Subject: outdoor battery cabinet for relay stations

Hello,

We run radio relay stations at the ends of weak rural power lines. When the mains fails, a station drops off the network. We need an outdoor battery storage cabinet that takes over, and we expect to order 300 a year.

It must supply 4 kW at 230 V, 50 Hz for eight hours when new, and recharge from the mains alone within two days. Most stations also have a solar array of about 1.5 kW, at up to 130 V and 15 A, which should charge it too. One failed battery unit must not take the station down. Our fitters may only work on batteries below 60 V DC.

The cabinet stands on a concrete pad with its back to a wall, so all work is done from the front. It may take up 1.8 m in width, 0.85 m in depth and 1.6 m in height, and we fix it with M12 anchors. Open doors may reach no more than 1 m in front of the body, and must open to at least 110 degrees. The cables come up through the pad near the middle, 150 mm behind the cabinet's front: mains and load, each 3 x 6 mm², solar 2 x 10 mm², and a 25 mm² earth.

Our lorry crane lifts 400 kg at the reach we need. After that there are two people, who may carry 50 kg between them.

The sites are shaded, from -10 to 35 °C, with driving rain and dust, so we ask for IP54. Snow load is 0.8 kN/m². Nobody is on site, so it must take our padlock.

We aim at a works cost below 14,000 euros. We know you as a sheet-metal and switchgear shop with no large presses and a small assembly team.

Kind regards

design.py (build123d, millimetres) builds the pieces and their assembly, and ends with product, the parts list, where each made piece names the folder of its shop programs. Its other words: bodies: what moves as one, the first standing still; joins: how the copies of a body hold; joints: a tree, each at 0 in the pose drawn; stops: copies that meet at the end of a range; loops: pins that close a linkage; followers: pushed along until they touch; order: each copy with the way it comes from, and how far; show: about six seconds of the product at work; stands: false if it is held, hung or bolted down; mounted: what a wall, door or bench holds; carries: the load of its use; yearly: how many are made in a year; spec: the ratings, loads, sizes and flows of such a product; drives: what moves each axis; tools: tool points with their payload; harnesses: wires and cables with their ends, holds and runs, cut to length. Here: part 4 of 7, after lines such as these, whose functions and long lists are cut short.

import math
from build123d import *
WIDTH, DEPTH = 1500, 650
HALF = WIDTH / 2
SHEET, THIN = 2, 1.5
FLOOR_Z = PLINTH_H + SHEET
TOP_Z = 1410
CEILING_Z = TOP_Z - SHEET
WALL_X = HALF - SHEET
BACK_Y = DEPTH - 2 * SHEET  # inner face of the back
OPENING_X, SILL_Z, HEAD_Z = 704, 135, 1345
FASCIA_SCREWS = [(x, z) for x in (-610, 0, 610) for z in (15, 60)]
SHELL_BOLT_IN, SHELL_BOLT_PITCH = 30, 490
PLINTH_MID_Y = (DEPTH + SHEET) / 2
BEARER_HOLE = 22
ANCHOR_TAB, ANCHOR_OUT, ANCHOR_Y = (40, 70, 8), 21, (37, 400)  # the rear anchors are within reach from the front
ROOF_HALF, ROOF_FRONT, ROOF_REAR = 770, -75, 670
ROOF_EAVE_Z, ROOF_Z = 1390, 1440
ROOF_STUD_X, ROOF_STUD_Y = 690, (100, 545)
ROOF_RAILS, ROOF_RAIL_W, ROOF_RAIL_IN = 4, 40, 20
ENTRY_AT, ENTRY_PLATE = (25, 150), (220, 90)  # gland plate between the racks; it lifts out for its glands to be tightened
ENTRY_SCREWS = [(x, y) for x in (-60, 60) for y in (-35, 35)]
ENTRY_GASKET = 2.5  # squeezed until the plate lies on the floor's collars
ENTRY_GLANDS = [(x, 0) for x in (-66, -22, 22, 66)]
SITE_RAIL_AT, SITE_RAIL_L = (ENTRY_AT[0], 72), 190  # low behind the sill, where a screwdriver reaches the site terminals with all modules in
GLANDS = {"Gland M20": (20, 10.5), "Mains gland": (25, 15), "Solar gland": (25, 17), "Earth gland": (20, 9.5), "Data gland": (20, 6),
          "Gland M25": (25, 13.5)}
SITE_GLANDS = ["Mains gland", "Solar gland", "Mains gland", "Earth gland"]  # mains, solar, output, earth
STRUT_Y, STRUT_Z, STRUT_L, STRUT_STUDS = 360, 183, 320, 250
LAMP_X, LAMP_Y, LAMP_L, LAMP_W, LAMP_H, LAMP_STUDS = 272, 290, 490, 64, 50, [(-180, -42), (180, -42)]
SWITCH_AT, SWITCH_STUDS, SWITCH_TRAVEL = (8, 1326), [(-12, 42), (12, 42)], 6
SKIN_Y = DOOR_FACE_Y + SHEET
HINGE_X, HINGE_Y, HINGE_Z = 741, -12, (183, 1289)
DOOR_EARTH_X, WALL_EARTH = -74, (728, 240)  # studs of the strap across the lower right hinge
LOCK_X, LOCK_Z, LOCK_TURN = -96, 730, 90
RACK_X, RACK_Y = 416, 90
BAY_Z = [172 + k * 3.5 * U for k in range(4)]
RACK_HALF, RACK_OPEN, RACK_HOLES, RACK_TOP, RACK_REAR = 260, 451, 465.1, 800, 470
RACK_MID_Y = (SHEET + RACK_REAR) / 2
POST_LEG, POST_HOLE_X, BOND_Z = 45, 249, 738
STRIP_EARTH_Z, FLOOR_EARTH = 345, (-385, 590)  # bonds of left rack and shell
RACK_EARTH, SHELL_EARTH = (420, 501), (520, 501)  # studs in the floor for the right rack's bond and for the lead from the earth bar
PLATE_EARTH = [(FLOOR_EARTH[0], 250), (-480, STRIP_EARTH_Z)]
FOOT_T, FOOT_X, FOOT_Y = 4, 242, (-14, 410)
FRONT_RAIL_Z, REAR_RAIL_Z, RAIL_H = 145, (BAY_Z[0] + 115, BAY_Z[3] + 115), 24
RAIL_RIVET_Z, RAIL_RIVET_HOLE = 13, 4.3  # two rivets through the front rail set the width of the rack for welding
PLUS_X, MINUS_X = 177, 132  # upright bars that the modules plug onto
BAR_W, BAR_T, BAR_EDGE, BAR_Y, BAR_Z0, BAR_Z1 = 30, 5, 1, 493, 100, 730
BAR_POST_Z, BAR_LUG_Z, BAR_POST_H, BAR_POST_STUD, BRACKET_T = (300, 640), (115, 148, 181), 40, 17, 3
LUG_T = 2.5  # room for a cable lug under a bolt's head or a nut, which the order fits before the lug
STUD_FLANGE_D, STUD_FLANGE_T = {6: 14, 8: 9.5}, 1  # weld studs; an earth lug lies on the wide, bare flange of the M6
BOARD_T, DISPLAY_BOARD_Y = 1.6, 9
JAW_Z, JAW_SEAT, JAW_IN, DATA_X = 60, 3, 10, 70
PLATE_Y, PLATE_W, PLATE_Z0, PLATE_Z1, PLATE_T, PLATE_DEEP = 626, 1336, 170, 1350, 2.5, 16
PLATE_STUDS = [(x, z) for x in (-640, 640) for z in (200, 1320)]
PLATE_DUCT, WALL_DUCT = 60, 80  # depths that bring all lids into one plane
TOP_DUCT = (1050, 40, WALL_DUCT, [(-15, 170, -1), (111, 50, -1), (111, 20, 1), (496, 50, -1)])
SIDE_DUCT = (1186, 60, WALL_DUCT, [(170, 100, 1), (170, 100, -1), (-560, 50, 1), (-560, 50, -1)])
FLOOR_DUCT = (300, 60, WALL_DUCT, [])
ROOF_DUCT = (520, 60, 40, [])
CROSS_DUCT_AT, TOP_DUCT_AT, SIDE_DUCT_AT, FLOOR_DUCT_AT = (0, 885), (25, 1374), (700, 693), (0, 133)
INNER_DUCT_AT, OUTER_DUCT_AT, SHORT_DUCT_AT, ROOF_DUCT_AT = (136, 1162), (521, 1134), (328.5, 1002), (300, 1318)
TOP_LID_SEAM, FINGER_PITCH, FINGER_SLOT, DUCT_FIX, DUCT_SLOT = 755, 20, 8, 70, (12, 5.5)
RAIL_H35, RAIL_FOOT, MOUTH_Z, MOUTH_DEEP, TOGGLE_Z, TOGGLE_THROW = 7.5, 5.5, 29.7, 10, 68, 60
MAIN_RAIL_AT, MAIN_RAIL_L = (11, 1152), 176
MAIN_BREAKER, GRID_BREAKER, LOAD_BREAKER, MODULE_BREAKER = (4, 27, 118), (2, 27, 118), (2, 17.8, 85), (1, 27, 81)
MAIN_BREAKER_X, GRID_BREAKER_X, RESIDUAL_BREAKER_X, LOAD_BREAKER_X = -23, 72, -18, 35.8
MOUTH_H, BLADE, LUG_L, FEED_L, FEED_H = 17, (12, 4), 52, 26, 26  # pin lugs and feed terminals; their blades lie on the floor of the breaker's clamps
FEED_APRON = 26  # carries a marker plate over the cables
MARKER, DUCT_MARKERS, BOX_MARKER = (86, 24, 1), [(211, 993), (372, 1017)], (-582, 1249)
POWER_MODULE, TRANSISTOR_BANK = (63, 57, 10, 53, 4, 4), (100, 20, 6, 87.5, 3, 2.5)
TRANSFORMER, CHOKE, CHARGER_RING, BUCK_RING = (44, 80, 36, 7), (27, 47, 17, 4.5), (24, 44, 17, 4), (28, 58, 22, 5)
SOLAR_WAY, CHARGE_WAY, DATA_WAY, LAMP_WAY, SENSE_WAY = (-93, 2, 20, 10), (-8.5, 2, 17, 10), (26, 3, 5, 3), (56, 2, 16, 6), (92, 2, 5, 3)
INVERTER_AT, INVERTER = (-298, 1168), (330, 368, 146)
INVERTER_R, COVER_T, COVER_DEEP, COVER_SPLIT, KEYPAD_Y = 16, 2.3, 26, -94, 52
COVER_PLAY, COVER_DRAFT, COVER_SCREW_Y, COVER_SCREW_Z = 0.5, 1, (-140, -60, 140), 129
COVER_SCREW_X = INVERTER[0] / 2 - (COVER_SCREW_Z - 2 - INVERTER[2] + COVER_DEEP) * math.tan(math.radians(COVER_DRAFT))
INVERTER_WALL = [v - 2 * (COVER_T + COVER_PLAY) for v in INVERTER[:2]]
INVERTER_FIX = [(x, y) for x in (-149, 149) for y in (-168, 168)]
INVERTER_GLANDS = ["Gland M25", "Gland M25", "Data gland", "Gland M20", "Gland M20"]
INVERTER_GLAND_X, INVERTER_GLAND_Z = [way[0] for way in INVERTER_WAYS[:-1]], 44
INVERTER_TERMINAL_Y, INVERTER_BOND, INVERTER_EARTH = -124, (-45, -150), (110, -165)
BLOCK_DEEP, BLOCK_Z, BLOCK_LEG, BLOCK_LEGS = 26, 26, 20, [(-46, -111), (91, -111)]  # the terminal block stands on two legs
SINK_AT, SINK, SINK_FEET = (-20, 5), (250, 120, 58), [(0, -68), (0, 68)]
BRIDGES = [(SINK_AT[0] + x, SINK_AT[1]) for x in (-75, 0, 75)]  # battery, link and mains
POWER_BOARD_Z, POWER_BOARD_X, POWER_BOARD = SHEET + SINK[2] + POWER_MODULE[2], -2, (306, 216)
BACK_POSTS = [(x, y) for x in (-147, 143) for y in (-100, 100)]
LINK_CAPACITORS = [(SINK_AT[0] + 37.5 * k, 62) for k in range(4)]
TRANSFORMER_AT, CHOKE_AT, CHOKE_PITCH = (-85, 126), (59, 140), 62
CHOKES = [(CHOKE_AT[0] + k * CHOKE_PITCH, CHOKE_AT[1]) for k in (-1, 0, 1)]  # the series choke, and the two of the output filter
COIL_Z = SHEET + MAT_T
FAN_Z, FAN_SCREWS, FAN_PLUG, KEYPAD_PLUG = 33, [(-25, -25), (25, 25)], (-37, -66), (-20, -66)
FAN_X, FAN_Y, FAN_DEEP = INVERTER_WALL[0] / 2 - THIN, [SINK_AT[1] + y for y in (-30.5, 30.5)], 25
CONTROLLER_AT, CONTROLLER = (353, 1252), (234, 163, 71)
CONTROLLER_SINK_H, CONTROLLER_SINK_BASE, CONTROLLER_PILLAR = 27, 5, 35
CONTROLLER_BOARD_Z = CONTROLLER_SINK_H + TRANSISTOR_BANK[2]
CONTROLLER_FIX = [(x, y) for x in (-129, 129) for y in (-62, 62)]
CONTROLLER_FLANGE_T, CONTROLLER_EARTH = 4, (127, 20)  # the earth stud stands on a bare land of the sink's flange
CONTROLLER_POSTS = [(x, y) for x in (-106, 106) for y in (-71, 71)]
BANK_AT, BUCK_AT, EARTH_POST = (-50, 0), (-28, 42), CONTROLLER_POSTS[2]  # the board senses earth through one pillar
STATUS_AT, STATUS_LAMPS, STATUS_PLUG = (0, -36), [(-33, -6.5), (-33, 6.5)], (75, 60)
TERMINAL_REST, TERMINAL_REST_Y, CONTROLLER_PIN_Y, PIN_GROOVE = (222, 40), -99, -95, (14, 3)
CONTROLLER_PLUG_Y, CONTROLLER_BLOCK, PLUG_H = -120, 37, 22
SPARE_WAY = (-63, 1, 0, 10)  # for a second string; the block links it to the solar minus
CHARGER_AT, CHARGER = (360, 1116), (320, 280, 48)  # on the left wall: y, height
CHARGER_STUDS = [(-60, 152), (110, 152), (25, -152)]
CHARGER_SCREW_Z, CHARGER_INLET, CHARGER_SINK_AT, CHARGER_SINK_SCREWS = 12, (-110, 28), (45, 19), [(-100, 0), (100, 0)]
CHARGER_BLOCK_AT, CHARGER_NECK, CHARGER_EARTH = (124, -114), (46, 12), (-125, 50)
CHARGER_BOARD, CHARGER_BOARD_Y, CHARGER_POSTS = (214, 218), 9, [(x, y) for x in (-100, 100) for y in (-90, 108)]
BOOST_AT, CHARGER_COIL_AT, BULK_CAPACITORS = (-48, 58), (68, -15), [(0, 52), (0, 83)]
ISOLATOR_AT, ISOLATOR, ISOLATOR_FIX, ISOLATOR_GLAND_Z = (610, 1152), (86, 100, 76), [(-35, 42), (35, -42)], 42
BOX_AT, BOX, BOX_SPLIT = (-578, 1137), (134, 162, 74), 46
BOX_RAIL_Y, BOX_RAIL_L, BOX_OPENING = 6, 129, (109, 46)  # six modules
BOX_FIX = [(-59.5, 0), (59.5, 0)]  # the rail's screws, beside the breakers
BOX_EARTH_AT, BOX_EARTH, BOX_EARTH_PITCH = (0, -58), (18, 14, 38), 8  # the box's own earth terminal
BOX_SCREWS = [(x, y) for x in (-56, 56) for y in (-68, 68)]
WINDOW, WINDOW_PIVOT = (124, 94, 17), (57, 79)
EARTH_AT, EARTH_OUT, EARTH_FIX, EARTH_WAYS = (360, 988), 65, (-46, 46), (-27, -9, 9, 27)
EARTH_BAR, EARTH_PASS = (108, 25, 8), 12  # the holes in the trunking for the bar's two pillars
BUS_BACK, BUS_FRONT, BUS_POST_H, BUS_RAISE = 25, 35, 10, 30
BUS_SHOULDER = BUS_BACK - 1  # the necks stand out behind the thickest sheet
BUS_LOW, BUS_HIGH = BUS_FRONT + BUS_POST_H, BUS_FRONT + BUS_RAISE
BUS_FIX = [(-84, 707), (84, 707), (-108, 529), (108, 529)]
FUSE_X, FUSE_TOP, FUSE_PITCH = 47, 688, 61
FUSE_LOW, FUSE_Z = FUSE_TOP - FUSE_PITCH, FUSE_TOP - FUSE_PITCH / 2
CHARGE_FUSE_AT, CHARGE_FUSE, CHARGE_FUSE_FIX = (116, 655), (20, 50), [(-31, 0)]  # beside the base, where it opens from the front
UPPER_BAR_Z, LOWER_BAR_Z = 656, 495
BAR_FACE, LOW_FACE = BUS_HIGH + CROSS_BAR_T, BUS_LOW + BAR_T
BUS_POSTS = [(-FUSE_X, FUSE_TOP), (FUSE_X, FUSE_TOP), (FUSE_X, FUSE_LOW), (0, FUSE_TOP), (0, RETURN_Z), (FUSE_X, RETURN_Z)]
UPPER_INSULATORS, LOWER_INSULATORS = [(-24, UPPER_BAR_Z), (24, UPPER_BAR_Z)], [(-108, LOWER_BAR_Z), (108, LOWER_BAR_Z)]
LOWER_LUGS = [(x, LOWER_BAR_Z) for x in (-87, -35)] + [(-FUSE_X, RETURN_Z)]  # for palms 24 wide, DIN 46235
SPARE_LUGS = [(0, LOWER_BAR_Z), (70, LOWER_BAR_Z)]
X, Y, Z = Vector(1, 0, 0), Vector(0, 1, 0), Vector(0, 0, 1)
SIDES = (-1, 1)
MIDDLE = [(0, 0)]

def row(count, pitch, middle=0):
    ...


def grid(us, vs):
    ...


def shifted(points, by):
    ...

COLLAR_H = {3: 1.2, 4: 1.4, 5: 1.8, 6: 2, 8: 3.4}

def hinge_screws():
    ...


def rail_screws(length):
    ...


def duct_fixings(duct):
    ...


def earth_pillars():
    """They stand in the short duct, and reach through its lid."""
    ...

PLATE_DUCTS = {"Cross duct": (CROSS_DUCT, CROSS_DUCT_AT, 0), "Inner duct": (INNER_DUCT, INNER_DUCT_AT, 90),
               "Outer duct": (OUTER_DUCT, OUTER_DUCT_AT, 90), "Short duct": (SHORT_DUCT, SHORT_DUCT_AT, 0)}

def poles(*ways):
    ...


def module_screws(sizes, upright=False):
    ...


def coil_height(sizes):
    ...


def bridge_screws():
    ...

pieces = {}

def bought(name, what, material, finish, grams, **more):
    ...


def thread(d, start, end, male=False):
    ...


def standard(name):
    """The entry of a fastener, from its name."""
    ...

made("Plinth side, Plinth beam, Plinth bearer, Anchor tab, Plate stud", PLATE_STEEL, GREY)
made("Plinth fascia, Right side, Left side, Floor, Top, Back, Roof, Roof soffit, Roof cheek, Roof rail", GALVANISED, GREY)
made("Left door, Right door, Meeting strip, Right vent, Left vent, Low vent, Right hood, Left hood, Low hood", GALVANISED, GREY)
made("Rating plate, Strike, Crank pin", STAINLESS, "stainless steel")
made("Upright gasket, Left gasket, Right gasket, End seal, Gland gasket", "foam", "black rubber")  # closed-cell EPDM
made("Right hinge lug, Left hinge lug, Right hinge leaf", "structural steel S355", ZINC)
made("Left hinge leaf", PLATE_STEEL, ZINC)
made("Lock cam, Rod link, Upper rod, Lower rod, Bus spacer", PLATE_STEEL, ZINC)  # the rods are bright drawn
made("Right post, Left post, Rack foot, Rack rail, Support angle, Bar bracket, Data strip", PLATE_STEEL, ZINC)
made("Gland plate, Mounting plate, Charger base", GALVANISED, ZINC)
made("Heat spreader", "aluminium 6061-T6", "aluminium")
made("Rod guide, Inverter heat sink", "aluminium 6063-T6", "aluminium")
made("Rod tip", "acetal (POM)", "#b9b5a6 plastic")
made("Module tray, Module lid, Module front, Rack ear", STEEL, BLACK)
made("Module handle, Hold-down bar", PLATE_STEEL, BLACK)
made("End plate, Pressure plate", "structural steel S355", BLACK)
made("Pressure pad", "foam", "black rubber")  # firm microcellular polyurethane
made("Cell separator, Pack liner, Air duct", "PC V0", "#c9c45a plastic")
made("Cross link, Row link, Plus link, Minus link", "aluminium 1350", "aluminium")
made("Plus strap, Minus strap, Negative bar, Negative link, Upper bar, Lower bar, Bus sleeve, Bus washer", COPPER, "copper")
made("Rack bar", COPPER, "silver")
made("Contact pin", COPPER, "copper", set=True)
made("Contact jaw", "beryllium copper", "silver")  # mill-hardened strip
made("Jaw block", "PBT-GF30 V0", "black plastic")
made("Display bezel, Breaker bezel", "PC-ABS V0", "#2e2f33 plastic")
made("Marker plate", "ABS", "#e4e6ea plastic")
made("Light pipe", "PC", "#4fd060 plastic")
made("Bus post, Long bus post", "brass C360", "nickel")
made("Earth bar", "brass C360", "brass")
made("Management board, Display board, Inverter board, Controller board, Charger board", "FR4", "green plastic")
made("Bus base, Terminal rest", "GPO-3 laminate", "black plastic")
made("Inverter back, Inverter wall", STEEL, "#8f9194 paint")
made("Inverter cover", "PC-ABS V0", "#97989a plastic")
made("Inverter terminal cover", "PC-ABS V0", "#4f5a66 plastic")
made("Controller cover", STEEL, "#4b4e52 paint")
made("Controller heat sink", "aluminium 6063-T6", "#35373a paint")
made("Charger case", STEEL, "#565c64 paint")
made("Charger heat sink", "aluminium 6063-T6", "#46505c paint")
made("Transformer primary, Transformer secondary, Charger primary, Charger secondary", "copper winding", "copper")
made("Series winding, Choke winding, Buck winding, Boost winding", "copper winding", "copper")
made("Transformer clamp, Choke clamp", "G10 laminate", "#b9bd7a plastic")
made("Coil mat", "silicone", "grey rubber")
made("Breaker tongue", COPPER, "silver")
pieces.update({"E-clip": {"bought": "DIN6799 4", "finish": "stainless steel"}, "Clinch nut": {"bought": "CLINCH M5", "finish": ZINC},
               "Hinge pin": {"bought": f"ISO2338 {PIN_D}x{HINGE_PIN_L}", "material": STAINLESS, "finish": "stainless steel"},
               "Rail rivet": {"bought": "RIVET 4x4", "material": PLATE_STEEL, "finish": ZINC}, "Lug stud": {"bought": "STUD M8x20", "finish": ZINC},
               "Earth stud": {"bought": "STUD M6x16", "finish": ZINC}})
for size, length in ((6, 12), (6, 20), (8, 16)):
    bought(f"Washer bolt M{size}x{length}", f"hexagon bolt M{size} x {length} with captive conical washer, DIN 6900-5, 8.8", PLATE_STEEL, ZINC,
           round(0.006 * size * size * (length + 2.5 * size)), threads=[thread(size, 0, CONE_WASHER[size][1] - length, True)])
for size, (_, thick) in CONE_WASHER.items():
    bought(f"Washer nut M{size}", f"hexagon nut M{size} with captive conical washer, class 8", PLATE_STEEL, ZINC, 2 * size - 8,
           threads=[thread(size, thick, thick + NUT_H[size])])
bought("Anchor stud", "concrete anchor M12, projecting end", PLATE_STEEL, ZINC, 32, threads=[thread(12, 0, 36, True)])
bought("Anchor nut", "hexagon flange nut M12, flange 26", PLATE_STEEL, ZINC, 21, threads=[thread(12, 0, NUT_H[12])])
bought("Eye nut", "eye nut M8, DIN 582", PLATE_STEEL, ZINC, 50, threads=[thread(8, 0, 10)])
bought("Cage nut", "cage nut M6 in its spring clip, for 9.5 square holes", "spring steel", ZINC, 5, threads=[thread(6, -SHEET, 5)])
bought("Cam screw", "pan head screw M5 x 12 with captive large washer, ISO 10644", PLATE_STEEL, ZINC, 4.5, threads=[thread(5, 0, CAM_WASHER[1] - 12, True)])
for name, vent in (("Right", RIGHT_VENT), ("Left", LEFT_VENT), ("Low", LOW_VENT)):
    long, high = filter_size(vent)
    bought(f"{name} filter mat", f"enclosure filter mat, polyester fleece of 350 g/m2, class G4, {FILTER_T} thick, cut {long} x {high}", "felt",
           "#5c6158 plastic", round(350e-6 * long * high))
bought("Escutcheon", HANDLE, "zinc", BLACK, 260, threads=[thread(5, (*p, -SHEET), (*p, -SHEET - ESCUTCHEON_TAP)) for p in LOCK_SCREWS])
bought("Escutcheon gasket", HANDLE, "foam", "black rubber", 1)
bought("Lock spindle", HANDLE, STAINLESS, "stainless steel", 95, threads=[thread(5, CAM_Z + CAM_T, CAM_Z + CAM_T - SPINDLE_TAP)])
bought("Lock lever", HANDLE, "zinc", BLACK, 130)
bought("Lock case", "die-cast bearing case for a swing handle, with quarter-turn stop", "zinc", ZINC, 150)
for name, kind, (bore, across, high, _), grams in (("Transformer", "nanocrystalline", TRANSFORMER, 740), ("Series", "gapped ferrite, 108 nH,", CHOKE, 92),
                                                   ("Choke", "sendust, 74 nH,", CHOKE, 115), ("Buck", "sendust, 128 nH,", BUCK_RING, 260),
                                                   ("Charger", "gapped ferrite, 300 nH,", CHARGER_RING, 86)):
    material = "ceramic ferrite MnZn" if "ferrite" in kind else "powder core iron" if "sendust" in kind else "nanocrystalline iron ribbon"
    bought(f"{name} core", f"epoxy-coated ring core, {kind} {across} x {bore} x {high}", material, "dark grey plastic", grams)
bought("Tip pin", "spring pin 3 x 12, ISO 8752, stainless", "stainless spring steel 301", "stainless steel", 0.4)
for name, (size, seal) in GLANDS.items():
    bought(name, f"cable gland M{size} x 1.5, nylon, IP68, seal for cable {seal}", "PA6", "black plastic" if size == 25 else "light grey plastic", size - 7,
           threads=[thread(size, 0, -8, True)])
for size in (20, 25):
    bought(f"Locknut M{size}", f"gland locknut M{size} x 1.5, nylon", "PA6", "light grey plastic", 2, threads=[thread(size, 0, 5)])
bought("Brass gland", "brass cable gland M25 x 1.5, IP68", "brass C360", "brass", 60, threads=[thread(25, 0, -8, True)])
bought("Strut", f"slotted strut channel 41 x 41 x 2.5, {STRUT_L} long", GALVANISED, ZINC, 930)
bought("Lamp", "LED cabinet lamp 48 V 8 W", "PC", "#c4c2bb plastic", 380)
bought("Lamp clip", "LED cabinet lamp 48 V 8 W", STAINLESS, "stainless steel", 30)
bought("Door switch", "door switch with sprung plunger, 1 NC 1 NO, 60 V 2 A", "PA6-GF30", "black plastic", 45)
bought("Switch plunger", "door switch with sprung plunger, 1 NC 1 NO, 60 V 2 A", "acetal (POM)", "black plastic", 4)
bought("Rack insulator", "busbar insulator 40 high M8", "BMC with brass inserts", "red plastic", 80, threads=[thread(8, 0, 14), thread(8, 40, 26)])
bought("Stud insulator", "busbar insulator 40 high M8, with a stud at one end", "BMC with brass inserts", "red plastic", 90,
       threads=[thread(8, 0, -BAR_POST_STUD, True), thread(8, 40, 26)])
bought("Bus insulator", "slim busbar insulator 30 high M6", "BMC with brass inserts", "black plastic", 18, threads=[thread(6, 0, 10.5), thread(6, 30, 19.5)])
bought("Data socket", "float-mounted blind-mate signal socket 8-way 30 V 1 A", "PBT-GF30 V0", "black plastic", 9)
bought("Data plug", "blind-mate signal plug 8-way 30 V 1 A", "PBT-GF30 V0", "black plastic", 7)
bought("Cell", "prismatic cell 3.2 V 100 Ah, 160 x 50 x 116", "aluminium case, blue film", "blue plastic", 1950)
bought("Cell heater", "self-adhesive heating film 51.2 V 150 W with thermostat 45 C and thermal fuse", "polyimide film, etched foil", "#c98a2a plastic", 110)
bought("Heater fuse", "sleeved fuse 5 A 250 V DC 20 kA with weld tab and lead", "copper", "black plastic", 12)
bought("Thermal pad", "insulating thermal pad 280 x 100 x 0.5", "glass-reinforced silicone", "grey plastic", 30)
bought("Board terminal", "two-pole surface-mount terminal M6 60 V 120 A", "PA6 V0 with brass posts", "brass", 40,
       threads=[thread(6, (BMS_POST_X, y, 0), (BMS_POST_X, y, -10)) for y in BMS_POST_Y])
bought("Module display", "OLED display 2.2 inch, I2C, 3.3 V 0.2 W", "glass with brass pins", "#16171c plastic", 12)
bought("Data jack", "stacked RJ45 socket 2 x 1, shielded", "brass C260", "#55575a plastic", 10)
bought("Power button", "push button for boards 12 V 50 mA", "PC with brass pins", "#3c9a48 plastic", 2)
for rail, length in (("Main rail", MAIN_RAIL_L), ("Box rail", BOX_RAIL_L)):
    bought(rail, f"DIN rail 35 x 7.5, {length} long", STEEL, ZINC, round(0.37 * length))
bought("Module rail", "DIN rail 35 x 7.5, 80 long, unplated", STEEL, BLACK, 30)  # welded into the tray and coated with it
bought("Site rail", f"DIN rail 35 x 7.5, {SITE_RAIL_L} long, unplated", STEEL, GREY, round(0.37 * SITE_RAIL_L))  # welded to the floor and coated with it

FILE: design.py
for kind, what, finish, grams in (("Main", "4-pole 125 A 250 V DC 10 kA", "#d4d5d6 plastic", 880),
                                  ("Grid", "2-pole C32 230 V 10 kA", "#d4d5d6 plastic", 400),
                                  ("Load", "2-pole C25 230 V 10 kA", "#d4d5d6 plastic", 190),
                                  ("Residual", "2-pole C25 230 V with 30 mA residual-current block, 4 modules", "#d4d5d6 plastic", 380),
                                  ("Module", "1-pole 125 A 80 V DC 10 kA", "#1c1d20 plastic", 160)):
    bought(f"{kind} breaker", f"circuit breaker {what}, with rail clip", "PA6-GF30 V0", finish, grams)
    bought(f"{kind} breaker toggle", f"circuit breaker {what}, with rail clip", "PA6-GF30 V0", "#303236 plastic", 5)
for name, duct in (*((n, d[0]) for n, d in PLATE_DUCTS.items()), ("Top duct", TOP_DUCT), ("Side duct", SIDE_DUCT), ("Floor duct", FLOOR_DUCT),
                   ("Roof duct", ROOF_DUCT)):
    bought(name, f"slotted wiring duct {duct[1]} x {duct[2]}, {duct[0]} long", "PVC", "#8b8c8d plastic", round(0.45 * duct[0]))
    bought(f"{name} lid", f"wiring duct lid {duct[1]} wide", "PVC", "#8b8c8d plastic", round(0.13 * duct[0]))
bought("Pin lug", "crimp pin lug 25 to 70 mm2, blade 12 x 4", "copper", "brass", 45)
for kind, (count, *_) in (("Main", MAIN_BREAKER), ("Grid", GRID_BREAKER)):
    bought(f"{kind} feed terminal", f"insulated feed terminal block {count}-way 125 A 500 V, pitch 27", "PA6 V0 with brass clamps",
           "#a8802c plastic", 35 * count)
bought("Top duct end lid", "wiring duct lid 40 wide", "PVC", "#8b8c8d plastic", 28)
bought("Fuse", "sand-filled strip fuse 160 A 80 V DC 25 kA, slotted, 61 centres", "copper", "nickel", 35)
bought("Charge fuse", "in-line fuse holder with 25 mm2 leads and a fuse 80 A 80 V DC 25 kA", "PA6 V0 with brass clamps", "black plastic", 40)
bought("Site terminals", "finger-safe feed-through terminal block 9-way 76 A 600 V, earth ways linked, with rail clip", "PA6 V0 with brass clamps",
       "#a4a6a5 plastic", 280)
bought("Shunt", "shunt 200 A 50 mV with sense leads, 61 centres", "manganin copper alloy", "nickel", 55)
bought("Inverter keypad", "colour display 3.2 inch with four keys, 5 V 1 W", "PC", "#2b2c2f plastic", 90)
bought("Inverter screen", "colour display 3.2 inch with four keys, 5 V 1 W", "glass", "#5b78c8 plastic", 10)
for name, what in (("Battery bridge", "full bridge 100 V 300 A, loss 55 W"), ("Power module", "silicon carbide full bridge 900 V 36 A, loss 65 W"),
                   ("Charger module", "rectifier, boost stage and half bridge 650 V 20 A, loss 45 W")):
    bought(name, f"transistor module with solder pins, {what}", "copper base, PBT case", "black plastic", 40)
bought("Bulk capacitor", "electrolytic capacitor 180 uF 450 V, 30 x 25", "aluminium can, copper pins", "black plastic", 26)
bought("Link capacitor", "electrolytic capacitor 680 uF 450 V, 35 x 50", "aluminium can, copper pins", "#4a2a2a plastic", 70)
bought("Inverter terminals", "board terminal block 125 A 600 V with two feet, earth ways linked", "PA6 V0 with brass clamps", "black plastic", 320,
       threads=[thread(5, (*p, SHEET), (*p, SHEET + 10)) for p in BLOCK_LEGS])
bought("Solar terminals", "board terminal block 3-way 57 A 300 V", "PA6 V0 with brass clamps", "#2a2b2d plastic", 90)
bought("Battery terminals", "board terminal block 2-way 76 A 300 V", "PA6 V0 with brass clamps", "#45474a plastic", 45)
bought("Signal terminals", "board terminal block 9-way 16 A 300 V", "PA6 V0 with brass clamps", "#5c6066 plastic", 80)
bought("Red plug", "insulating terminal shroud, red", "PA6 V0", "#c8202a plastic", 4)
bought("Black plug", "insulating terminal shroud, black", "PA6 V0", "black plastic", 4)
bought("White plug", "pluggable terminal 2-way 16 A", "PA6 V0", "#e2dfd6 plastic", 12)
bought("Charger terminals", "snap-in feed-through terminal block 100 A 300 V, 2 ways with fuse 30 A and 2 signal ways", "PA6 V0 with brass clamps",
       "#b8322a plastic", 50)
bought("Mains inlet", "feed-through mains terminal 3-way 300 V with fuse 10 A, M20 neck", "PA6 V0 with brass clamps", "#d4d5d6 plastic", 30,
       threads=[thread(20, 0, -8, True)])
bought("Transistor bank", "insulated transistor module with solder pins, half bridge of paired transistors and blocking switch 200 V 130 A, loss 35 W",
       "copper tabs, epoxy", "black plastic", 25)
bought("Fan frame", "axial fan with brushless motor 60 x 60 x 25, 12 V 2 W, 38 m3/h", "PBT-GF30", "black plastic", 38,
       threads=[thread(4, (*p, 0), (*p, 25)) for p in grid(row(2, 50), row(2, 50))])
bought("Fan rotor", "axial fan with brushless motor 60 x 60 x 25, 12 V 2 W, 38 m3/h", "PBT-GF30", "dark grey plastic", 26)
bought("Status panel", "status panel with two lamps 5 V 0.1 W", "PC", "#3c3f42 plastic", 15)
bought("Status lens", "twin light pipe 5 mm, green", "PC", "#4fd060 plastic", 0.5)
ROTARY = "enclosed rotary isolator switch 2-pole 40 A 500 V DC, padlockable"
bought("Isolator case", ROTARY, "PC V0", "#b9babb plastic", 380,
       threads=[thread(25, (0, s * ISOLATOR[1] / 2, ISOLATOR_GLAND_Z), (0, s * 38, ISOLATOR_GLAND_Z)) for s in SIDES])
bought("Isolator dial", ROTARY, "PC V0", "#e8b21c plastic", 15)
bought("Isolator knob", ROTARY, "PA6 V0", "#b81c1c plastic", 28)
BOX_BASE = "base of a distribution box for 6 modules, with earth terminal"
bought("Box base", BOX_BASE, "ABS V0", "#b4b5b3 plastic", 150, threads=[thread(4, (*p, BOX_SPLIT), (*p, BOX_SPLIT - 12)) for p in BOX_SCREWS])
bought("Earth terminal", BOX_BASE, "PA6 V0 with brass clamps", "#9bb52a plastic", 20)
bought("Box cover", "cover of a distribution box, with hinged window", "ABS V0", "#b4b5b3 plastic", 90)
bought("Box window", "cover of a distribution box, with hinged window", "PC", "clear", 45)


# Where each copy sits, and the order in which they go together

places, joins, joints, bodies = {}, [], [], {"frame": []}


def facing(point, way, across=None):
    """A place at point whose z runs along way."""
    return Plane(point, across or (Y if abs(way.X) > 0.5 else X), way).location


def over(points, z=0, turn=(0, 0, 0)):
    return [Location((u, v, z), turn) for u, v in points]


def under(points, z=0):
    return over(points, z, (180, 0, 0))


def numbers(vector):
    return [round(v, 4) for v in vector]


class Unit:
    """A sub-assembly with its own coordinates and its steps of assembly."""

    def __init__(self, name, frame=Location(), body="frame", steps=None):
        self.name, self.frame, self.body, self.steps = name, frame, body, [] if steps is None else steps

    def within(self, frame, body=None):
        """The same sub-assembly, worked on in other coordinates."""
        return Unit(self.name, self.frame * frame, body or self.body, self.steps)

    def aside(self, name, frame=Location(), body=None):
        return Unit(name, self.frame * frame, body or self.body)

    def point(self, *p):
        return numbers((self.frame * Pos(*p)).position)

    def way(self, v):
        return numbers((self.frame * Pos(v)).position - self.frame.position)

    def by_door(self, shift):
        """The way out of the cabinet: a shift into line with the opening, then forward."""
        return [(self.frame.inverse() * Pos(self.frame.position + move)).position for move in (Vector(shift), OUT)]

    def step(self, names, *moves):
        if len(moves) == 1:
            self.steps.append({"put": names, "from": self.way(moves[0].normalized()), "travel": round(moves[0].length, 1)})
        else:
            self.steps.append({"put": names, "path": [self.way(move) for move in moves]})

    def place(self, piece, spots=(Location(),), body=None, **joined):
        """Gives the copies their places, bodies and joins; a join names one copy for all, or one for each."""
        if piece not in pieces:
            standard(piece)
        known = places.setdefault(piece, [])
        names = [f"{piece}-{len(known) + k + 1}" for k in range(len(spots))]
        known.extend(self.frame * spot for spot in spots)
        bodies.setdefault(body or self.body, []).extend(names)
        for kind, others in joined.items():
            count = max(len(names), len(others))
            joins.extend([names[k % len(names)], others[k % len(others)], kind] for k in range(count))
        return names

    def put(self, piece, spots=(Location(),), *moves, **more):
        names = self.place(piece, spots, **more)
        self.step(names, *(moves or [60 * Z]))
        return names

    def drive(self, piece, spots, travel=25, then=(), **more):
        """Puts in fasteners, each along its own axis; then is the rest of their way out."""
        names, by_way = self.place(piece, spots, **more), {}
        for name, spot in zip(names, spots):
            by_way.setdefault(tuple(numbers(Plane(spot).z_dir)), []).append(name)
        for way, group in by_way.items():
            self.step(group, travel * Vector(way), *then)
        return names

    def clinch(self, piece, points, sheet):
        """Presses flush-headed studs through a sheet whose near face is z = 0."""
        return self.put(piece, over(points, -SHEET), -18 * Z, press=sheet)

    def take(self, unit, *moves):
        self.steps.append({"group": unit.name, "steps": unit.steps})
        self.step(["@" + unit.name], *moves)

    def hinge(self, name, at, axis, on=None, **more):
        joints.append({"name": name, "type": "hinge", "on": on or self.body, "moves": name, "at": self.point(*at), "axis": self.way(axis), **more})


HERE = [Location()]
OUT = -800 * Y
FANS = ["lower fan", "upper fan"]
cabinet = Unit("cabinet")
ENTRY_Z, SITE_Z = FLOOR_Z + COLLAR_H[5], FLOOR_Z + RAIL_H35 - RAIL_FOOT
PANEL = facing((0, PLATE_Y, 0), -Y)
BACK_WALL = facing((0, BACK_Y, 0), -Y)
LEFT_WALL, RIGHT_WALL = facing((-WALL_X, 0, 0), X), facing((WALL_X, 0, 0), -X, -Y)
STRUTS = [LEFT_WALL * Pos(STRUT_Y, STRUT_Z), RIGHT_WALL * Pos(-STRUT_Y, STRUT_Z)]
LAMPS = [Location((s * LAMP_X, LAMP_Y, CEILING_Z), (180, 0, 0)) for s in SIDES]
SWITCH = facing((SWITCH_AT[0], SHEET, SWITCH_AT[1]), Y, -X)
CHARGER_PLACE, UNDER_SINK = LEFT_WALL * Pos(*CHARGER_AT), Location((*CHARGER_SINK_AT, CHARGER[2]), (180, 0, 0))
# Name, sizes, place, and two moves that bring each duct into line with the opening.
WALL_DUCTS = [("Top duct", TOP_DUCT, BACK_WALL * Pos(*TOP_DUCT_AT), (0, -200, 0), (0, 0, -100)),
              ("Floor duct", FLOOR_DUCT, BACK_WALL * Pos(*FLOOR_DUCT_AT), (0, -30, 0), (0, 0, 100)),
              *[("Side duct", SIDE_DUCT, BACK_WALL * Pos(s * SIDE_DUCT_AT[0], SIDE_DUCT_AT[1]) * Rot(0, 0, 90), (inward, 0, 0), (0, 0, 45))
                for s, inward in zip(SIDES, (72, -30))],
              ("Roof duct", ROOF_DUCT, RIGHT_WALL * Pos(-ROOF_DUCT_AT[0], ROOF_DUCT_AT[1]), (-20, -10, 0), (0, 0, -40))]
WALL_STUD, DOOR_STUD = facing((WALL_EARTH[0], SHEET, WALL_EARTH[1]), Y), facing((HINGE_X + DOOR_EARTH_X, SKIN_Y, HINGE_Z[0]), Y)


def swung(side, angle):
    """From a shut door to one that stands open by this angle."""
    axis = Pos(side * HINGE_X, HINGE_Y)
    return axis * Rot(0, 0, side * angle) * axis.inverse()


def fit_breaker(unit, kind, name, rail, *moves):
    """A breaker on its rail, switched on."""
    case = unit.place(f"{kind} breaker", clamp=rail)
    lever = unit.place(f"{kind} breaker toggle", [Location((0, 0, TOGGLE_Z), (90 - TOGGLE_THROW / 2, 0, 0))], name)
    unit.step(case + lever, *moves)
    unit.hinge(name, (0, 0, TOGGLE_Z), X, range=[0, TOGGLE_THROW], holds_by=case + lever)


def fit_coil(unit, core, windings, spot, on, **joined):
    """The windings go on in turn; the last one lies on what carries the coil."""
    coil = unit.aside(f"{core.lower()} coil {len(places.get(core + ' core', ())) + 1}", spot)
    inner = coil.put(f"{core} core")
    for winding in windings:
        inner = coil.place(winding, glue=inner + on, **joined) if winding == windings[-1] else coil.place(winding, glue=inner)
        coil.steps.append({"put": inner, "in_place": "wound"})
    unit.take(coil, 150 * Z)


def build_plinth():
    sides = cabinet.put("Plinth side", [Location((s * HALF, PLINTH_MID_Y, 0), (0, 0, 90 + 90 * s)) for s in SIDES])
    for y, way in zip(FOOT_Y, (-Y, Y)):
        cabinet.put("Plinth bearer", [Pos(0, RACK_Y + y - BEARER_HOLE)], 250 * way, weld=sides)
    for spot, way in ((Pos(0, SHEET), -Y), (Location((0, DEPTH, 0), (0, 0, 180)), Y)):
        cabinet.put("Plinth beam", [spot], 60 * way, weld=sides)
    for s, side in zip(SIDES, sides):
        cabinet.put("Anchor tab", over(grid([s * HALF], ANCHOR_Y), 0, (0, 0, 90 - 90 * s)), 30 * s * X, weld=[side])


def build_shell():
    shell = cabinet.aside("shell")
    floor = shell.put("Floor")
    back = shell.put("Back", HERE, 30 * Y, weld=floor)
    left = shell.put("Left side", HERE, -70 * X, weld=floor + back)
    right = shell.put("Right side", HERE, 70 * X, weld=floor + back)
    top = shell.put("Top", HERE, 90 * Z, weld=left + right + back)
    shell.drive("Strike", [facing((LOCK_X, SHEET, z), Y) for z in (SILL_Z - 21, HEAD_Z + 21)], weld=floor + top)
    shell.drive("Site rail", over([SITE_RAIL_AT], FLOOR_Z), weld=floor)
    shell.within(BACK_WALL).drive("Plate stud", over(PLATE_STUDS), weld=back)
    for name, duct, place, *_ in WALL_DUCTS:
        shell.within(place).clinch("Stud M5x12", duct_fixings(duct), right if name == "Roof duct" else back)
    for place, wall in zip(STRUTS, (left, right)):
        shell.within(place).clinch("Stud M6x12", grid(row(2, STRUT_STUDS), [0]), wall)
    for place in LAMPS:
        shell.within(place).clinch("Stud M5x12", LAMP_STUDS, top)
    shell.within(SWITCH).clinch("Stud M4x12", SWITCH_STUDS, top)
    shell.within(CHARGER_PLACE).clinch("Stud M5x12", CHARGER_STUDS, left)
    for s, wall in zip(SIDES, (left, right)):
        shell.drive("Clinch nut", [facing((s * x, SHEET, z), Y) for x, z in hinge_screws()], press=wall)
    shell.put("Earth stud", [WALL_STUD * Pos(0, 0, -SHEET)], -40 * Y, press=right)
    studs = over([FLOOR_EARTH, RACK_EARTH, SHELL_EARTH], FLOOR_Z)
    shell.drive("Weld stud M6x12", studs, weld=floor)
    shell.drive("Washer nut M6", [WALL_STUD * Pos(0, 0, LUG_T)] + [stud * Pos(0, 0, STUD_FLANGE_T + LUG_T) for stud in studs])
    cabinet.take(shell, 60 * Z)
    cabinet.drive("Bolt M8x12", over(grid(row(2, WIDTH - 2 * SHELL_BOLT_IN), row(2, SHELL_BOLT_PITCH, PLINTH_MID_Y)), FLOOR_Z))
    cabinet.put("Plinth fascia", HERE, -40 * Y)
    cabinet.drive("Button screw M8x10", [facing((x, 0, z), -Y) for x, z in FASCIA_SCREWS])

    roof = cabinet.aside("roof")
    skin = roof.put("Roof")
    soffit = roof.put("Roof soffit", HERE, -40 * Z, weld=skin)
    rails = roof.put("Roof rail", over(grid(row(ROOF_RAILS, 2 * ROOF_STUD_X / (ROOF_RAILS - 1)), [0])), -60 * Z, weld=skin)
    for s, rail in zip(SIDES, (rails[:1], rails[-1:])):
        roof.drive("Weld stud M8x12", under(grid([s * ROOF_STUD_X], ROOF_STUD_Y), TOP_Z), weld=rail)
        roof.put("Roof cheek", [Pos(s * (ROOF_HALF - SHEET / 2), 0)], 20 * s * X, weld=skin)
    roof.drive("Rating plate", under([(54, -40)], ROOF_EAVE_Z), glue=soffit)
    cabinet.take(roof, 60 * Z)
    for nut, y in zip(("Nut M8", "Eye nut"), ROOF_STUD_Y):
        for s in SIDES:
            cabinet.drive(nut, under([(s * ROOF_STUD_X, y)], CEILING_Z), then=cabinet.by_door((-60 * s, 0, -80)))


def build_entry():
    entry = cabinet.aside("cable entry", Pos(*ENTRY_AT, ENTRY_Z))
    plate = entry.put("Gland plate")
    entry.put("Gland gasket", over(MIDDLE, -ENTRY_GASKET), -20 * Z, glue=plate)
    for piece, spot in zip(SITE_GLANDS, ENTRY_GLANDS):
        entry.drive(piece, under([spot]))
        entry.drive(f"Locknut M{GLANDS[piece][0]}", over([spot], SHEET))
    cabinet.take(entry, 100 * Z, OUT)
    cabinet.drive("Pan screw M5x8", over(shifted(ENTRY_SCREWS, ENTRY_AT), ENTRY_Z + SHEET), 80, [OUT])
    cabinet.put("Site terminals", over([SITE_RAIL_AT], SITE_Z), SITE_RAIL_L * X, 80 * Z, OUT, clamp=["Site rail-1"])


def build_bus(panel):
    bus = panel.aside("central bars")
    base = bus.put("Bus base")
    low_stud = [(-FUSE_X, FUSE_LOW)]
    bus.drive("Bus post", over(BUS_POSTS, BUS_FRONT), 30, press=base)
    bus.drive("Long bus post", over(low_stud, BUS_FRONT), 30, press=base)
    bus.put("Negative link", over(MIDDLE, BUS_SHOULDER), -30 * Z)
    bus.drive("Washer nut M8", [Location((x, z, BUS_SHOULDER - 3 * (x >= 0 and z < FUSE_TOP)), (180, 0, 0)) for x, z in BUS_POSTS + low_stud])
    bus.put("Bus insulator", over(UPPER_INSULATORS + LOWER_INSULATORS, BUS_FRONT))
    bus.drive("Washer bolt M6x20", under(UPPER_INSULATORS + LOWER_INSULATORS, BUS_BACK))
    bus.put("Negative bar", over(MIDDLE, BUS_LOW))
    bus.put("Fuse", over([(-FUSE_X, FUSE_Z)], BUS_LOW))
    bus.put("Shunt", over([(FUSE_X, FUSE_Z)], BUS_LOW))
    stacks = (SHEET + LUG_T, BAR_T + 2 * LUG_T, BAR_T, BAR_T, BAR_T + LUG_T, BAR_T + LUG_T)
    bus.put("Bus washer", over(BUS_POSTS[-1:], BUS_LOW))
    bus.drive("Washer nut M8", [Pos(*post, BUS_LOW + stack) for post, stack in zip(BUS_POSTS, stacks)])
    bus.put("Bus sleeve", over(low_stud, BUS_LOW + SHEET))
    bus.put("Upper bar", over(MIDDLE, BUS_HIGH))
    bus.put("Lower bar", over(MIDDLE, BUS_HIGH))
    bus.drive("Washer bolt M6x20", over(UPPER_INSULATORS + LOWER_INSULATORS, BAR_FACE))
    bus.drive("Washer nut M8", over(low_stud, BAR_FACE + LUG_T))
    bus.drive("Washer bolt M8x16", over(LOWER_LUGS + [(0, UPPER_BAR_Z)], BAR_FACE + LUG_T) + over(SPARE_LUGS, BAR_FACE))
    panel.put("Charge fuse", over([CHARGE_FUSE_AT]))
    panel.drive("Pan screw M4x6", over(shifted(CHARGE_FUSE_FIX, CHARGE_FUSE_AT), SHEET))
    panel.put("Bus spacer", over(BUS_FIX))
    panel.take(bus, 60 * Z)
    panel.drive("Pan screw M6x40", over(BUS_FIX, BUS_FRONT), 50)


def build_inverter(panel):
    unit = panel.aside("inverter", Pos(*INVERTER_AT))
    (w, h), sink_top, board_top = INVERTER_WALL, SHEET + SINK[2], POWER_BOARD_Z + BOARD_T
    back = unit.put("Inverter back")
    unit.drive("Weld stud M6x12", over([INVERTER_EARTH], SHEET), weld=back)
    unit.put("Inverter wall", weld=back)
    unit.put("Standoff M3x10", over(BACK_POSTS), -20 * Z, press=back)
    unit.put("Stud M4x12", over(shifted(SINK_FEET, SINK_AT)), -18 * Z, press=back)
    unit.drive("Pillar M3x60", over(BACK_POSTS, 10))
    for name, y in zip(FANS, FAN_Y):
        fan = unit.within(facing((FAN_X, y, FAN_Z), -X))
        fan.step(fan.place("Fan frame") + fan.place("Fan rotor", body=name), 20 * Z)
        fan.hinge(name, (0, 0, 10), Z)
        unit.drive("Pan screw M4x10", [facing((w / 2, *spot), X) for spot in shifted(FAN_SCREWS, (y, FAN_Z))])
    sink = unit.put("Inverter heat sink", over([SINK_AT], SHEET), 150 * Z)
    unit.drive("Nut M4", over(shifted(SINK_FEET, SINK_AT), SHEET + 4))
    unit.put("Air duct", over([SINK_AT], SHEET), 150 * Z, glue=sink)
    mat = unit.put("Coil mat", over(MIDDLE, SHEET), 150 * Z)
    fit_coil(unit, "Transformer", ["Transformer secondary", "Transformer primary"], Pos(*TRANSFORMER_AT, COIL_Z), mat)
    for kind, spot in zip(("Series", "Choke", "Choke"), CHOKES):
        fit_coil(unit, kind, [f"{kind} winding"], Pos(*spot, COIL_Z), mat)
    unit.put("Transformer clamp", over([TRANSFORMER_AT], COIL_Z + coil_height(TRANSFORMER)), 100 * Z)
    unit.drive("Bolt M8x70", under([TRANSFORMER_AT]), 70)
    unit.put("Choke clamp", over([CHOKE_AT], COIL_Z + coil_height(CHOKE)), 120 * Z)
    unit.drive("Button screw M5x40", under(CHOKES), 45)
    power = unit.aside("inverter board")
    board = power.put("Inverter board", over(MIDDLE, POWER_BOARD_Z))
    for piece, spots in (("Battery bridge", BRIDGES[:1]), ("Power module", BRIDGES[1:])):
        power.put(piece, over(spots, sink_top, (0, 0, 90)), -20 * Z, solder=board)
    power.put("Link capacitor", over(LINK_CAPACITORS, board_top), solder=board)
    power.put("Inverter terminals", HERE, -40 * Z, solder=board)
    unit.take(power, 100 * Z)
    unit.drive("Button screw M5x10", under(BLOCK_LEGS))
    unit.drive("Pan screw M4x10", over(bridge_screws(), sink_top + POWER_MODULE[-1]))
    unit.drive("Pan screw M3x6", over(BACK_POSTS, board_top))
    for piece, x in zip(INVERTER_GLANDS, INVERTER_GLAND_X):
        unit.drive(piece, [facing((x, -h / 2, INVERTER_GLAND_Z), -Y)])
        unit.drive(f"Locknut M{GLANDS[piece][0]}", [facing((x, THIN - h / 2, INVERTER_GLAND_Z), Y)])
    panel.take(unit, 100 * Z)
    unit = panel.within(Pos(*INVERTER_AT))
    unit.drive("Pan screw M6x10", over(INVERTER_FIX, SHEET) + over([INVERTER_BOND], LUG_T))
    unit.drive("Washer nut M6", over([INVERTER_EARTH], SHEET + STUD_FLANGE_T + LUG_T))
    cover = unit.put("Inverter cover")
    keypad = Pos(0, KEYPAD_Y, INVERTER[2])
    unit.step(unit.place("Inverter keypad", [keypad], glue=cover) + unit.place("Inverter screen", [keypad * Pos(0, 6)]), 30 * Z)

def build_controller(panel):
    unit = panel.aside("controller", Pos(*CONTROLLER_AT))
    board_top = CONTROLLER_BOARD_Z + BOARD_T
    top = board_top + CONTROLLER_PILLAR + THIN
    unit.put("Earth stud", over([CONTROLLER_EARTH]), -25 * Z, press=unit.put("Controller heat sink"))
    unit.drive("Washer nut M6", over([CONTROLLER_EARTH], CONTROLLER_FLANGE_T + LUG_T))
    unit.drive("Pillar M3x6", over(CONTROLLER_POSTS, CONTROLLER_SINK_H))
    power = unit.aside("controller board")
    board = power.put("Controller board", over(MIDDLE, CONTROLLER_BOARD_Z))
    power.put("Transistor bank", over([BANK_AT], CONTROLLER_SINK_H), -20 * Z, solder=board)
    power.put("Terminal rest", over([(0, TERMINAL_REST_Y)]), -20 * Z, glue=board)
    blocks = [power.put(f"{kind} terminals", over([(0, CONTROLLER_PLUG_Y)], board_top), solder=board)[0] for kind in ("Solar", "Battery", "Signal")]
    fit_coil(power, "Buck", ["Buck winding"], Pos(*BUCK_AT, board_top), board, solder=board)
    unit.take(power, 60 * Z)
    unit.drive("Pan screw M3x10", over(shifted(module_screws(TRANSISTOR_BANK), BANK_AT), CONTROLLER_SINK_H + TRANSISTOR_BANK[-1]))
    unit.drive("Pillar M3x35", over(CONTROLLER_POSTS, board_top))
    lid = unit.aside("controller cover")
    cover = lid.put("Controller cover", over(MIDDLE, top))
    status = lid.put("Status panel", over([STATUS_AT], top - THIN), -60 * Z, glue=cover)
    lid.put("Status lens", over([STATUS_AT], top - THIN), -60 * Z, glue=status)
    unit.take(lid, 60 * Z)
    unit.drive("Pan screw M3x6", over(CONTROLLER_POSTS, top))
    xs = poles(SOLAR_WAY, CHARGE_WAY, SPARE_WAY)
    unit.put("Red plug", over(grid([*xs[1::2], SENSE_WAY[0]], [CONTROLLER_PLUG_Y - 8]), board_top), -20 * Y, glue=blocks)
    unit.put("Black plug", over(grid(xs[::2], [CONTROLLER_PLUG_Y - 8]), board_top), -20 * Y, glue=blocks[:2])
    unit.put("White plug", over([(LAMP_WAY[0], CONTROLLER_PLUG_Y - 7)], board_top), -20 * Y, glue=blocks[2:])
    panel.take(unit, 100 * Z)
    panel.drive("Pan screw M5x8", over(shifted(CONTROLLER_FIX, CONTROLLER_AT), 4))


def build_switchgear(panel):
    rail = panel.put("Main rail", over([MAIN_RAIL_AT]))
    panel.drive("Pan screw M5x8", over(shifted(rail_screws(MAIN_RAIL_L), MAIN_RAIL_AT), 1))
    for kind, x in (("Main", MAIN_BREAKER_X), ("Grid", GRID_BREAKER_X)):
        fit_breaker(panel.within(Pos(x, MAIN_RAIL_AT[1], RAIL_H35 - RAIL_FOOT)), kind, f"{kind.lower()} breaker", rail, 190 * X, 30 * Z)
    low, high = row(2, MAIN_BREAKER[2], MAIN_RAIL_AT[1])
    mouths = panel.within(Pos(0, 0, RAIL_H35 - RAIL_FOOT + MOUTH_Z))
    mouths.put("Pin lug", over(grid(row(*MAIN_BREAKER[:2], MAIN_BREAKER_X), [high])), 20 * Y, clamp=["Main breaker-1"])
    mouths.put("Grid feed terminal", over([(GRID_BREAKER_X, high)]), 20 * Y, clamp=["Grid breaker-1"])
    feed = mouths.put("Main feed terminal", over([(MAIN_BREAKER_X, low)], 0, (0, 0, 180)), -20 * Y, clamp=["Main breaker-1"])
    mouths.put("Marker plate", over([(MAIN_BREAKER_X, low - FEED_L - FEED_APRON + MARKER[1] / 2)], FEED_H / 2), glue=feed)
    panel.put("Marker plate", over([BOX_MARKER]), glue=["Mounting plate-1"])

    unit = panel.within(Pos(*ISOLATOR_AT))
    case, knob = unit.place("Isolator case"), unit.place("Isolator knob", over(MIDDLE, ISOLATOR[2] + 3), "isolator")
    unit.step(case + unit.place("Isolator dial", over(MIDDLE, ISOLATOR[2])) + knob, 60 * Z)
    unit.hinge("isolator", (0, 0, ISOLATOR[2]), Z, range=[0, 90], holds_by=case + knob)
    unit.drive("Pan screw M4x10", over(ISOLATOR_FIX, 4), 90)
    unit.drive("Brass gland", [facing((0, s * ISOLATOR[1] / 2, ISOLATOR_GLAND_Z), s * Y) for s in SIDES])

    unit = panel.within(Pos(*BOX_AT))
    unit.step(unit.place("Box base") + unit.place("Earth terminal", over([BOX_EARTH_AT], SHEET)), 60 * Z)
    loaded = unit.aside("box rail", Pos(0, BOX_RAIL_Y, SHEET))
    rail = loaded.put("Box rail")
    for kind, x in (("Residual", RESIDUAL_BREAKER_X), ("Load", LOAD_BREAKER_X)):
        fit_breaker(loaded.within(Pos(x, 0, RAIL_H35 - RAIL_FOOT)), kind, f"{kind.lower()} breaker", rail, BOX_RAIL_L * X)
    unit.take(loaded, 60 * Z)
    unit.drive("Pan screw M5x8", over(shifted(BOX_FIX, (0, BOX_RAIL_Y)), SHEET + 1))


def build_panel():
    panel = cabinet.aside("mounting plate", PANEL)
    panel.put("Mounting plate")
    panel.drive("Pan screw M6x10", over(PLATE_EARTH, LUG_T))
    panel.drive(f"Pillar M5x{EARTH_OUT}", over(shifted(earth_pillars(), SHORT_DUCT_AT)))
    build_switchgear(panel)
    build_bus(panel)
    build_inverter(panel)
    build_controller(panel)
    for name, (duct, at, turn) in PLATE_DUCTS.items():
        unit = panel.within(Location((*at, 0), (0, 0, turn)))
        base = unit.put(name, HERE, 160 * Z)
        unit.drive("Pan screw M5x8", over(duct_fixings(duct), SHEET))
        lids.append((name, unit.frame, base, [150 * Z, *unit.by_door((0, 0, -60))]))
    cabinet.take(panel, -150 * Y, -20 * Z, OUT)
    cabinet.within(PANEL).drive("Washer nut M8", over(PLATE_STUDS))


def build_charger():
    unit = cabinet.aside("charger", CHARGER_PLACE)
    (w, h, top), board_top = CHARGER, POWER_MODULE[2] + BOARD_T
    case = unit.put("Charger case")
    unit.drive("Weld stud M6x12", under([CHARGER_EARTH], top - THIN), weld=case)
    unit.put("Charger heat sink", over([CHARGER_SINK_AT], top))
    unit.put("Charger terminals", over([CHARGER_BLOCK_AT], top), snap=case)
    unit.drive("Mains inlet", [facing((CHARGER_INLET[0], h / 2, CHARGER_INLET[1]), Y)])
    unit.drive("Locknut M20", [facing((CHARGER_INLET[0], h / 2 - THIN, CHARGER_INLET[1]), -Y)])
    inside = unit.within(UNDER_SINK)
    inside.drive("Pan screw M4x10", over(CHARGER_SINK_SCREWS, THIN))
    inside.drive("Pillar M3x10", over(CHARGER_POSTS))
    power = inside.aside("charger board")
    board = power.put("Charger board", over(MIDDLE, POWER_MODULE[2]))
    power.put("Charger module", [Rot(0, 0, 90)], -20 * Z, solder=board)
    power.put("Bulk capacitor", over(BULK_CAPACITORS, board_top), solder=board)
    fit_coil(power, "Choke", ["Boost winding"], Pos(*BOOST_AT, board_top), board, solder=board)
    fit_coil(power, "Charger", ["Charger primary", "Charger secondary"], Pos(*CHARGER_COIL_AT, board_top), board, solder=board)
    inside.take(power, 60 * Z)
    inside.drive("Pan screw M4x10", over(module_screws(POWER_MODULE, True), POWER_MODULE[-1]))
    inside.drive("Pan screw M3x6", over(CHARGER_POSTS, board_top))
    unit.drive("Washer nut M6", under([CHARGER_EARTH], top - THIN - STUD_FLANGE_T - LUG_T))
    unit.put("Charger base", HERE, -60 * Z)
    unit.drive("Pan screw M4x6", [facing((s * w / 2, 0, CHARGER_SCREW_Z), s * X) for s in SIDES])
    cabinet.take(unit, 80 * X, OUT)
    cabinet.within(CHARGER_PLACE).drive("Nut M5", over(CHARGER_STUDS, SHEET))


def build_fittings():
    for name, duct, place, clear, shift in WALL_DUCTS:
        unit = cabinet.within(place)
        moves = [40 * Z, unit.by_door(clear)[0], *unit.by_door(shift)]
        lids.append((name, place, unit.put(name, HERE, *moves), moves))
        unit.drive("Nut M5", over(duct_fixings(duct), SHEET), 90, moves[1:])
    for place in STRUTS:
        unit = cabinet.within(place)
        unit.put("Strut", HERE, 60 * Z, *unit.by_door((0, 0, 40)))
        unit.drive("Nut M6", over(grid(row(2, STRUT_STUDS), [0]), 2.5), 60, unit.by_door((0, 0, 40)))
    for s, place in zip(SIDES, LAMPS):
        unit = cabinet.within(place)
        unit.step(unit.place("Lamp") + unit.place("Lamp clip", [Pos(-s * (LAMP_L / 2 - 22), 0)]), 80 * Z)
        unit.drive("Nut M5", over(LAMP_STUDS, 3), then=unit.by_door((0, 0, -100)))


def fit_door_switch():
    unit = cabinet.within(SWITCH)
    unit.step(unit.place("Door switch") + unit.place("Switch plunger", body="door switch"), 60 * Z, *unit.by_door((0, 0, -100)))
    unit.drive("Nut M4", over(SWITCH_STUDS, 3), 50, unit.by_door((0, 0, -100)))
    joints.append({"name": "door switch", "type": "slide", "on": "frame", "moves": "door switch", "at": unit.point(0, 0, 0), "axis": unit.way(Z),
                   "range": [0, SWITCH_TRAVEL]})


def close_covers():
    unit = cabinet.within(PANEL * Pos(*INVERTER_AT))
    unit.put("Inverter terminal cover")
    unit.drive("Pan screw M3x6", [facing((s * COVER_SCREW_X, y, COVER_SCREW_Z), s * X) for s in SIDES for y in COVER_SCREW_Y])
    unit = cabinet.within(PANEL * Pos(*BOX_AT))
    unit.step(unit.place("Box cover") + unit.place("Box window", body="box window"), 60 * Z)
    unit.hinge("box window", (0, *WINDOW_PIVOT), -X, range=[0, 155], holds_by="hand")
    unit.drive("Pan screw M4x30", over(BOX_SCREWS, BOX[2] - 6), 40)


def close_ducts(ducts):
    for name, place, base, moves in ducts:
        unit = cabinet.within(place)
        if name == "Top duct":
            unit.put("Top duct lid", [Pos((TOP_LID_SEAM - TOP_DUCT[0]) / 2, 0)], *moves, snap=base)
            unit.put("Top duct end lid", [Pos(TOP_LID_SEAM / 2 + 1, 0)], *moves, snap=base)
        else:
            unit.put(f"{name} lid", HERE, *moves, snap=base)


def fit_earth_bar():
    cabinet.within(PANEL).put("Marker plate", over(DUCT_MARKERS, PLATE_DUCT), glue=["Short duct lid-1"])
    unit, face = cabinet.within(PANEL * Pos(*EARTH_AT)), EARTH_OUT + EARTH_BAR[2]
    unit.put("Earth bar", over(MIDDLE, EARTH_OUT))
    unit.drive("Pan screw M5x12", over(grid(EARTH_FIX, [0]), face))
    unit.drive("Pan screw M6x10", [Pos(x, 0, face + lug) for x, lug in zip(EARTH_WAYS, (0, LUG_T, LUG_T, LUG_T))])  # the first way is spare


def build_rack(side, name):
    rack = cabinet.aside(name, Pos(side * RACK_X, RACK_Y))
    about = Location((0, 2 * RACK_MID_Y, 0), (0, 0, 180))
    feet = rack.put("Rack foot", over(grid(row(2, 2 * FOOT_X), [0]), FLOOR_Z))
    front = rack.put("Left post", weld=feet[:1]) + rack.put("Right post", weld=feet[1:])
    rear = rack.put("Right post", [about], weld=feet[:1]) + rack.put("Left post", [about], weld=feet[1:])
    rack.put("Rack rail", [Pos(0, 0, FRONT_RAIL_Z)], 60 * Y, weld=front)
    rack.drive("Rail rivet", [facing((s * POST_HOLE_X, SHEET, FRONT_RAIL_Z + RAIL_RIVET_Z), -Y) for s in SIDES])
    rails = [rack.put("Rack rail", [about * Pos(0, 0, z)], -60 * Y, weld=rear)[0] for z in REAR_RAIL_Z]
    for z in BAY_Z:
        for k, s in enumerate(SIDES):
            rack.put("Support angle", [Location((0, RACK_MID_Y, z), (0, 0, 90 - 90 * s))], -60 * s * X, weld=[front[k], rear[k]])
    strip = rack.put("Data strip", HERE, 20 * Y, weld=rails)
    rack.put("Bar bracket", [Pos(0, 0, z) for z in BAR_POST_Z], 20 * Y, weld=rear[1:])
    rack.put("Data socket", [facing((DATA_X, RACK_REAR, z + JAW_Z), Y) for z in BAY_Z], -25 * Y, snap=strip)

    def posts(x, way):
        return [facing((x, BAR_Y, z), way) for z in BAR_POST_Z]

    def fit_bar(sign, x, s):
        bar, lugs = rack.aside(f"{name} {sign} bar", Pos(x, BAR_Y)), BAR_LUG_Z[2 * (s == side):]  # plus is taken from the left rack, minus from the right
        bar.put("Lug stud", [facing((-s * BAR_T / 2, 0, z), s * X) for z in lugs], -25 * s * X, press=bar.put("Rack bar"))
        bar.drive("Washer nut M8", [facing((s * (BAR_T / 2 + LUG_T), 0, z), s * X) for z in lugs])
        rack.take(bar, -25 * X, 60 * Y)

    rack.put("Stud insulator", posts(PLUS_X + BAR_T / 2, X), -20 * X)
    rack.drive("Bolt M8x12", posts(PLUS_X + BAR_T / 2 + BAR_POST_H + BRACKET_T, X))
    fit_bar("plus", PLUS_X, 1)
    rack.drive("Rack insulator", posts(PLUS_X - BAR_T / 2, -X), 20)
    fit_bar("minus", MINUS_X, -1)
    rack.drive("Bolt M8x16", posts(MINUS_X - BAR_T / 2, -X))
    if side > 0:
        rack.drive("Washer bolt M6x12", [facing((-POST_HOLE_X, SHEET - LUG_T, BOND_Z), -Y)])
    else:
        rack.drive("Pan screw M5x8", [facing((DATA_X, RACK_REAR - SHEET - LUG_T, STRIP_EARTH_Z), -Y)])
    cabinet.take(rack, 10 * Z, -60 * Y, 60 * Z, OUT)
    for s in SIDES:
        cabinet.within(rack.frame).drive("Bolt M8x16", over(grid([s * FOOT_X], FOOT_Y), FLOOR_Z + FOOT_T), 20, [-90 * s * X, 120 * Z, OUT])
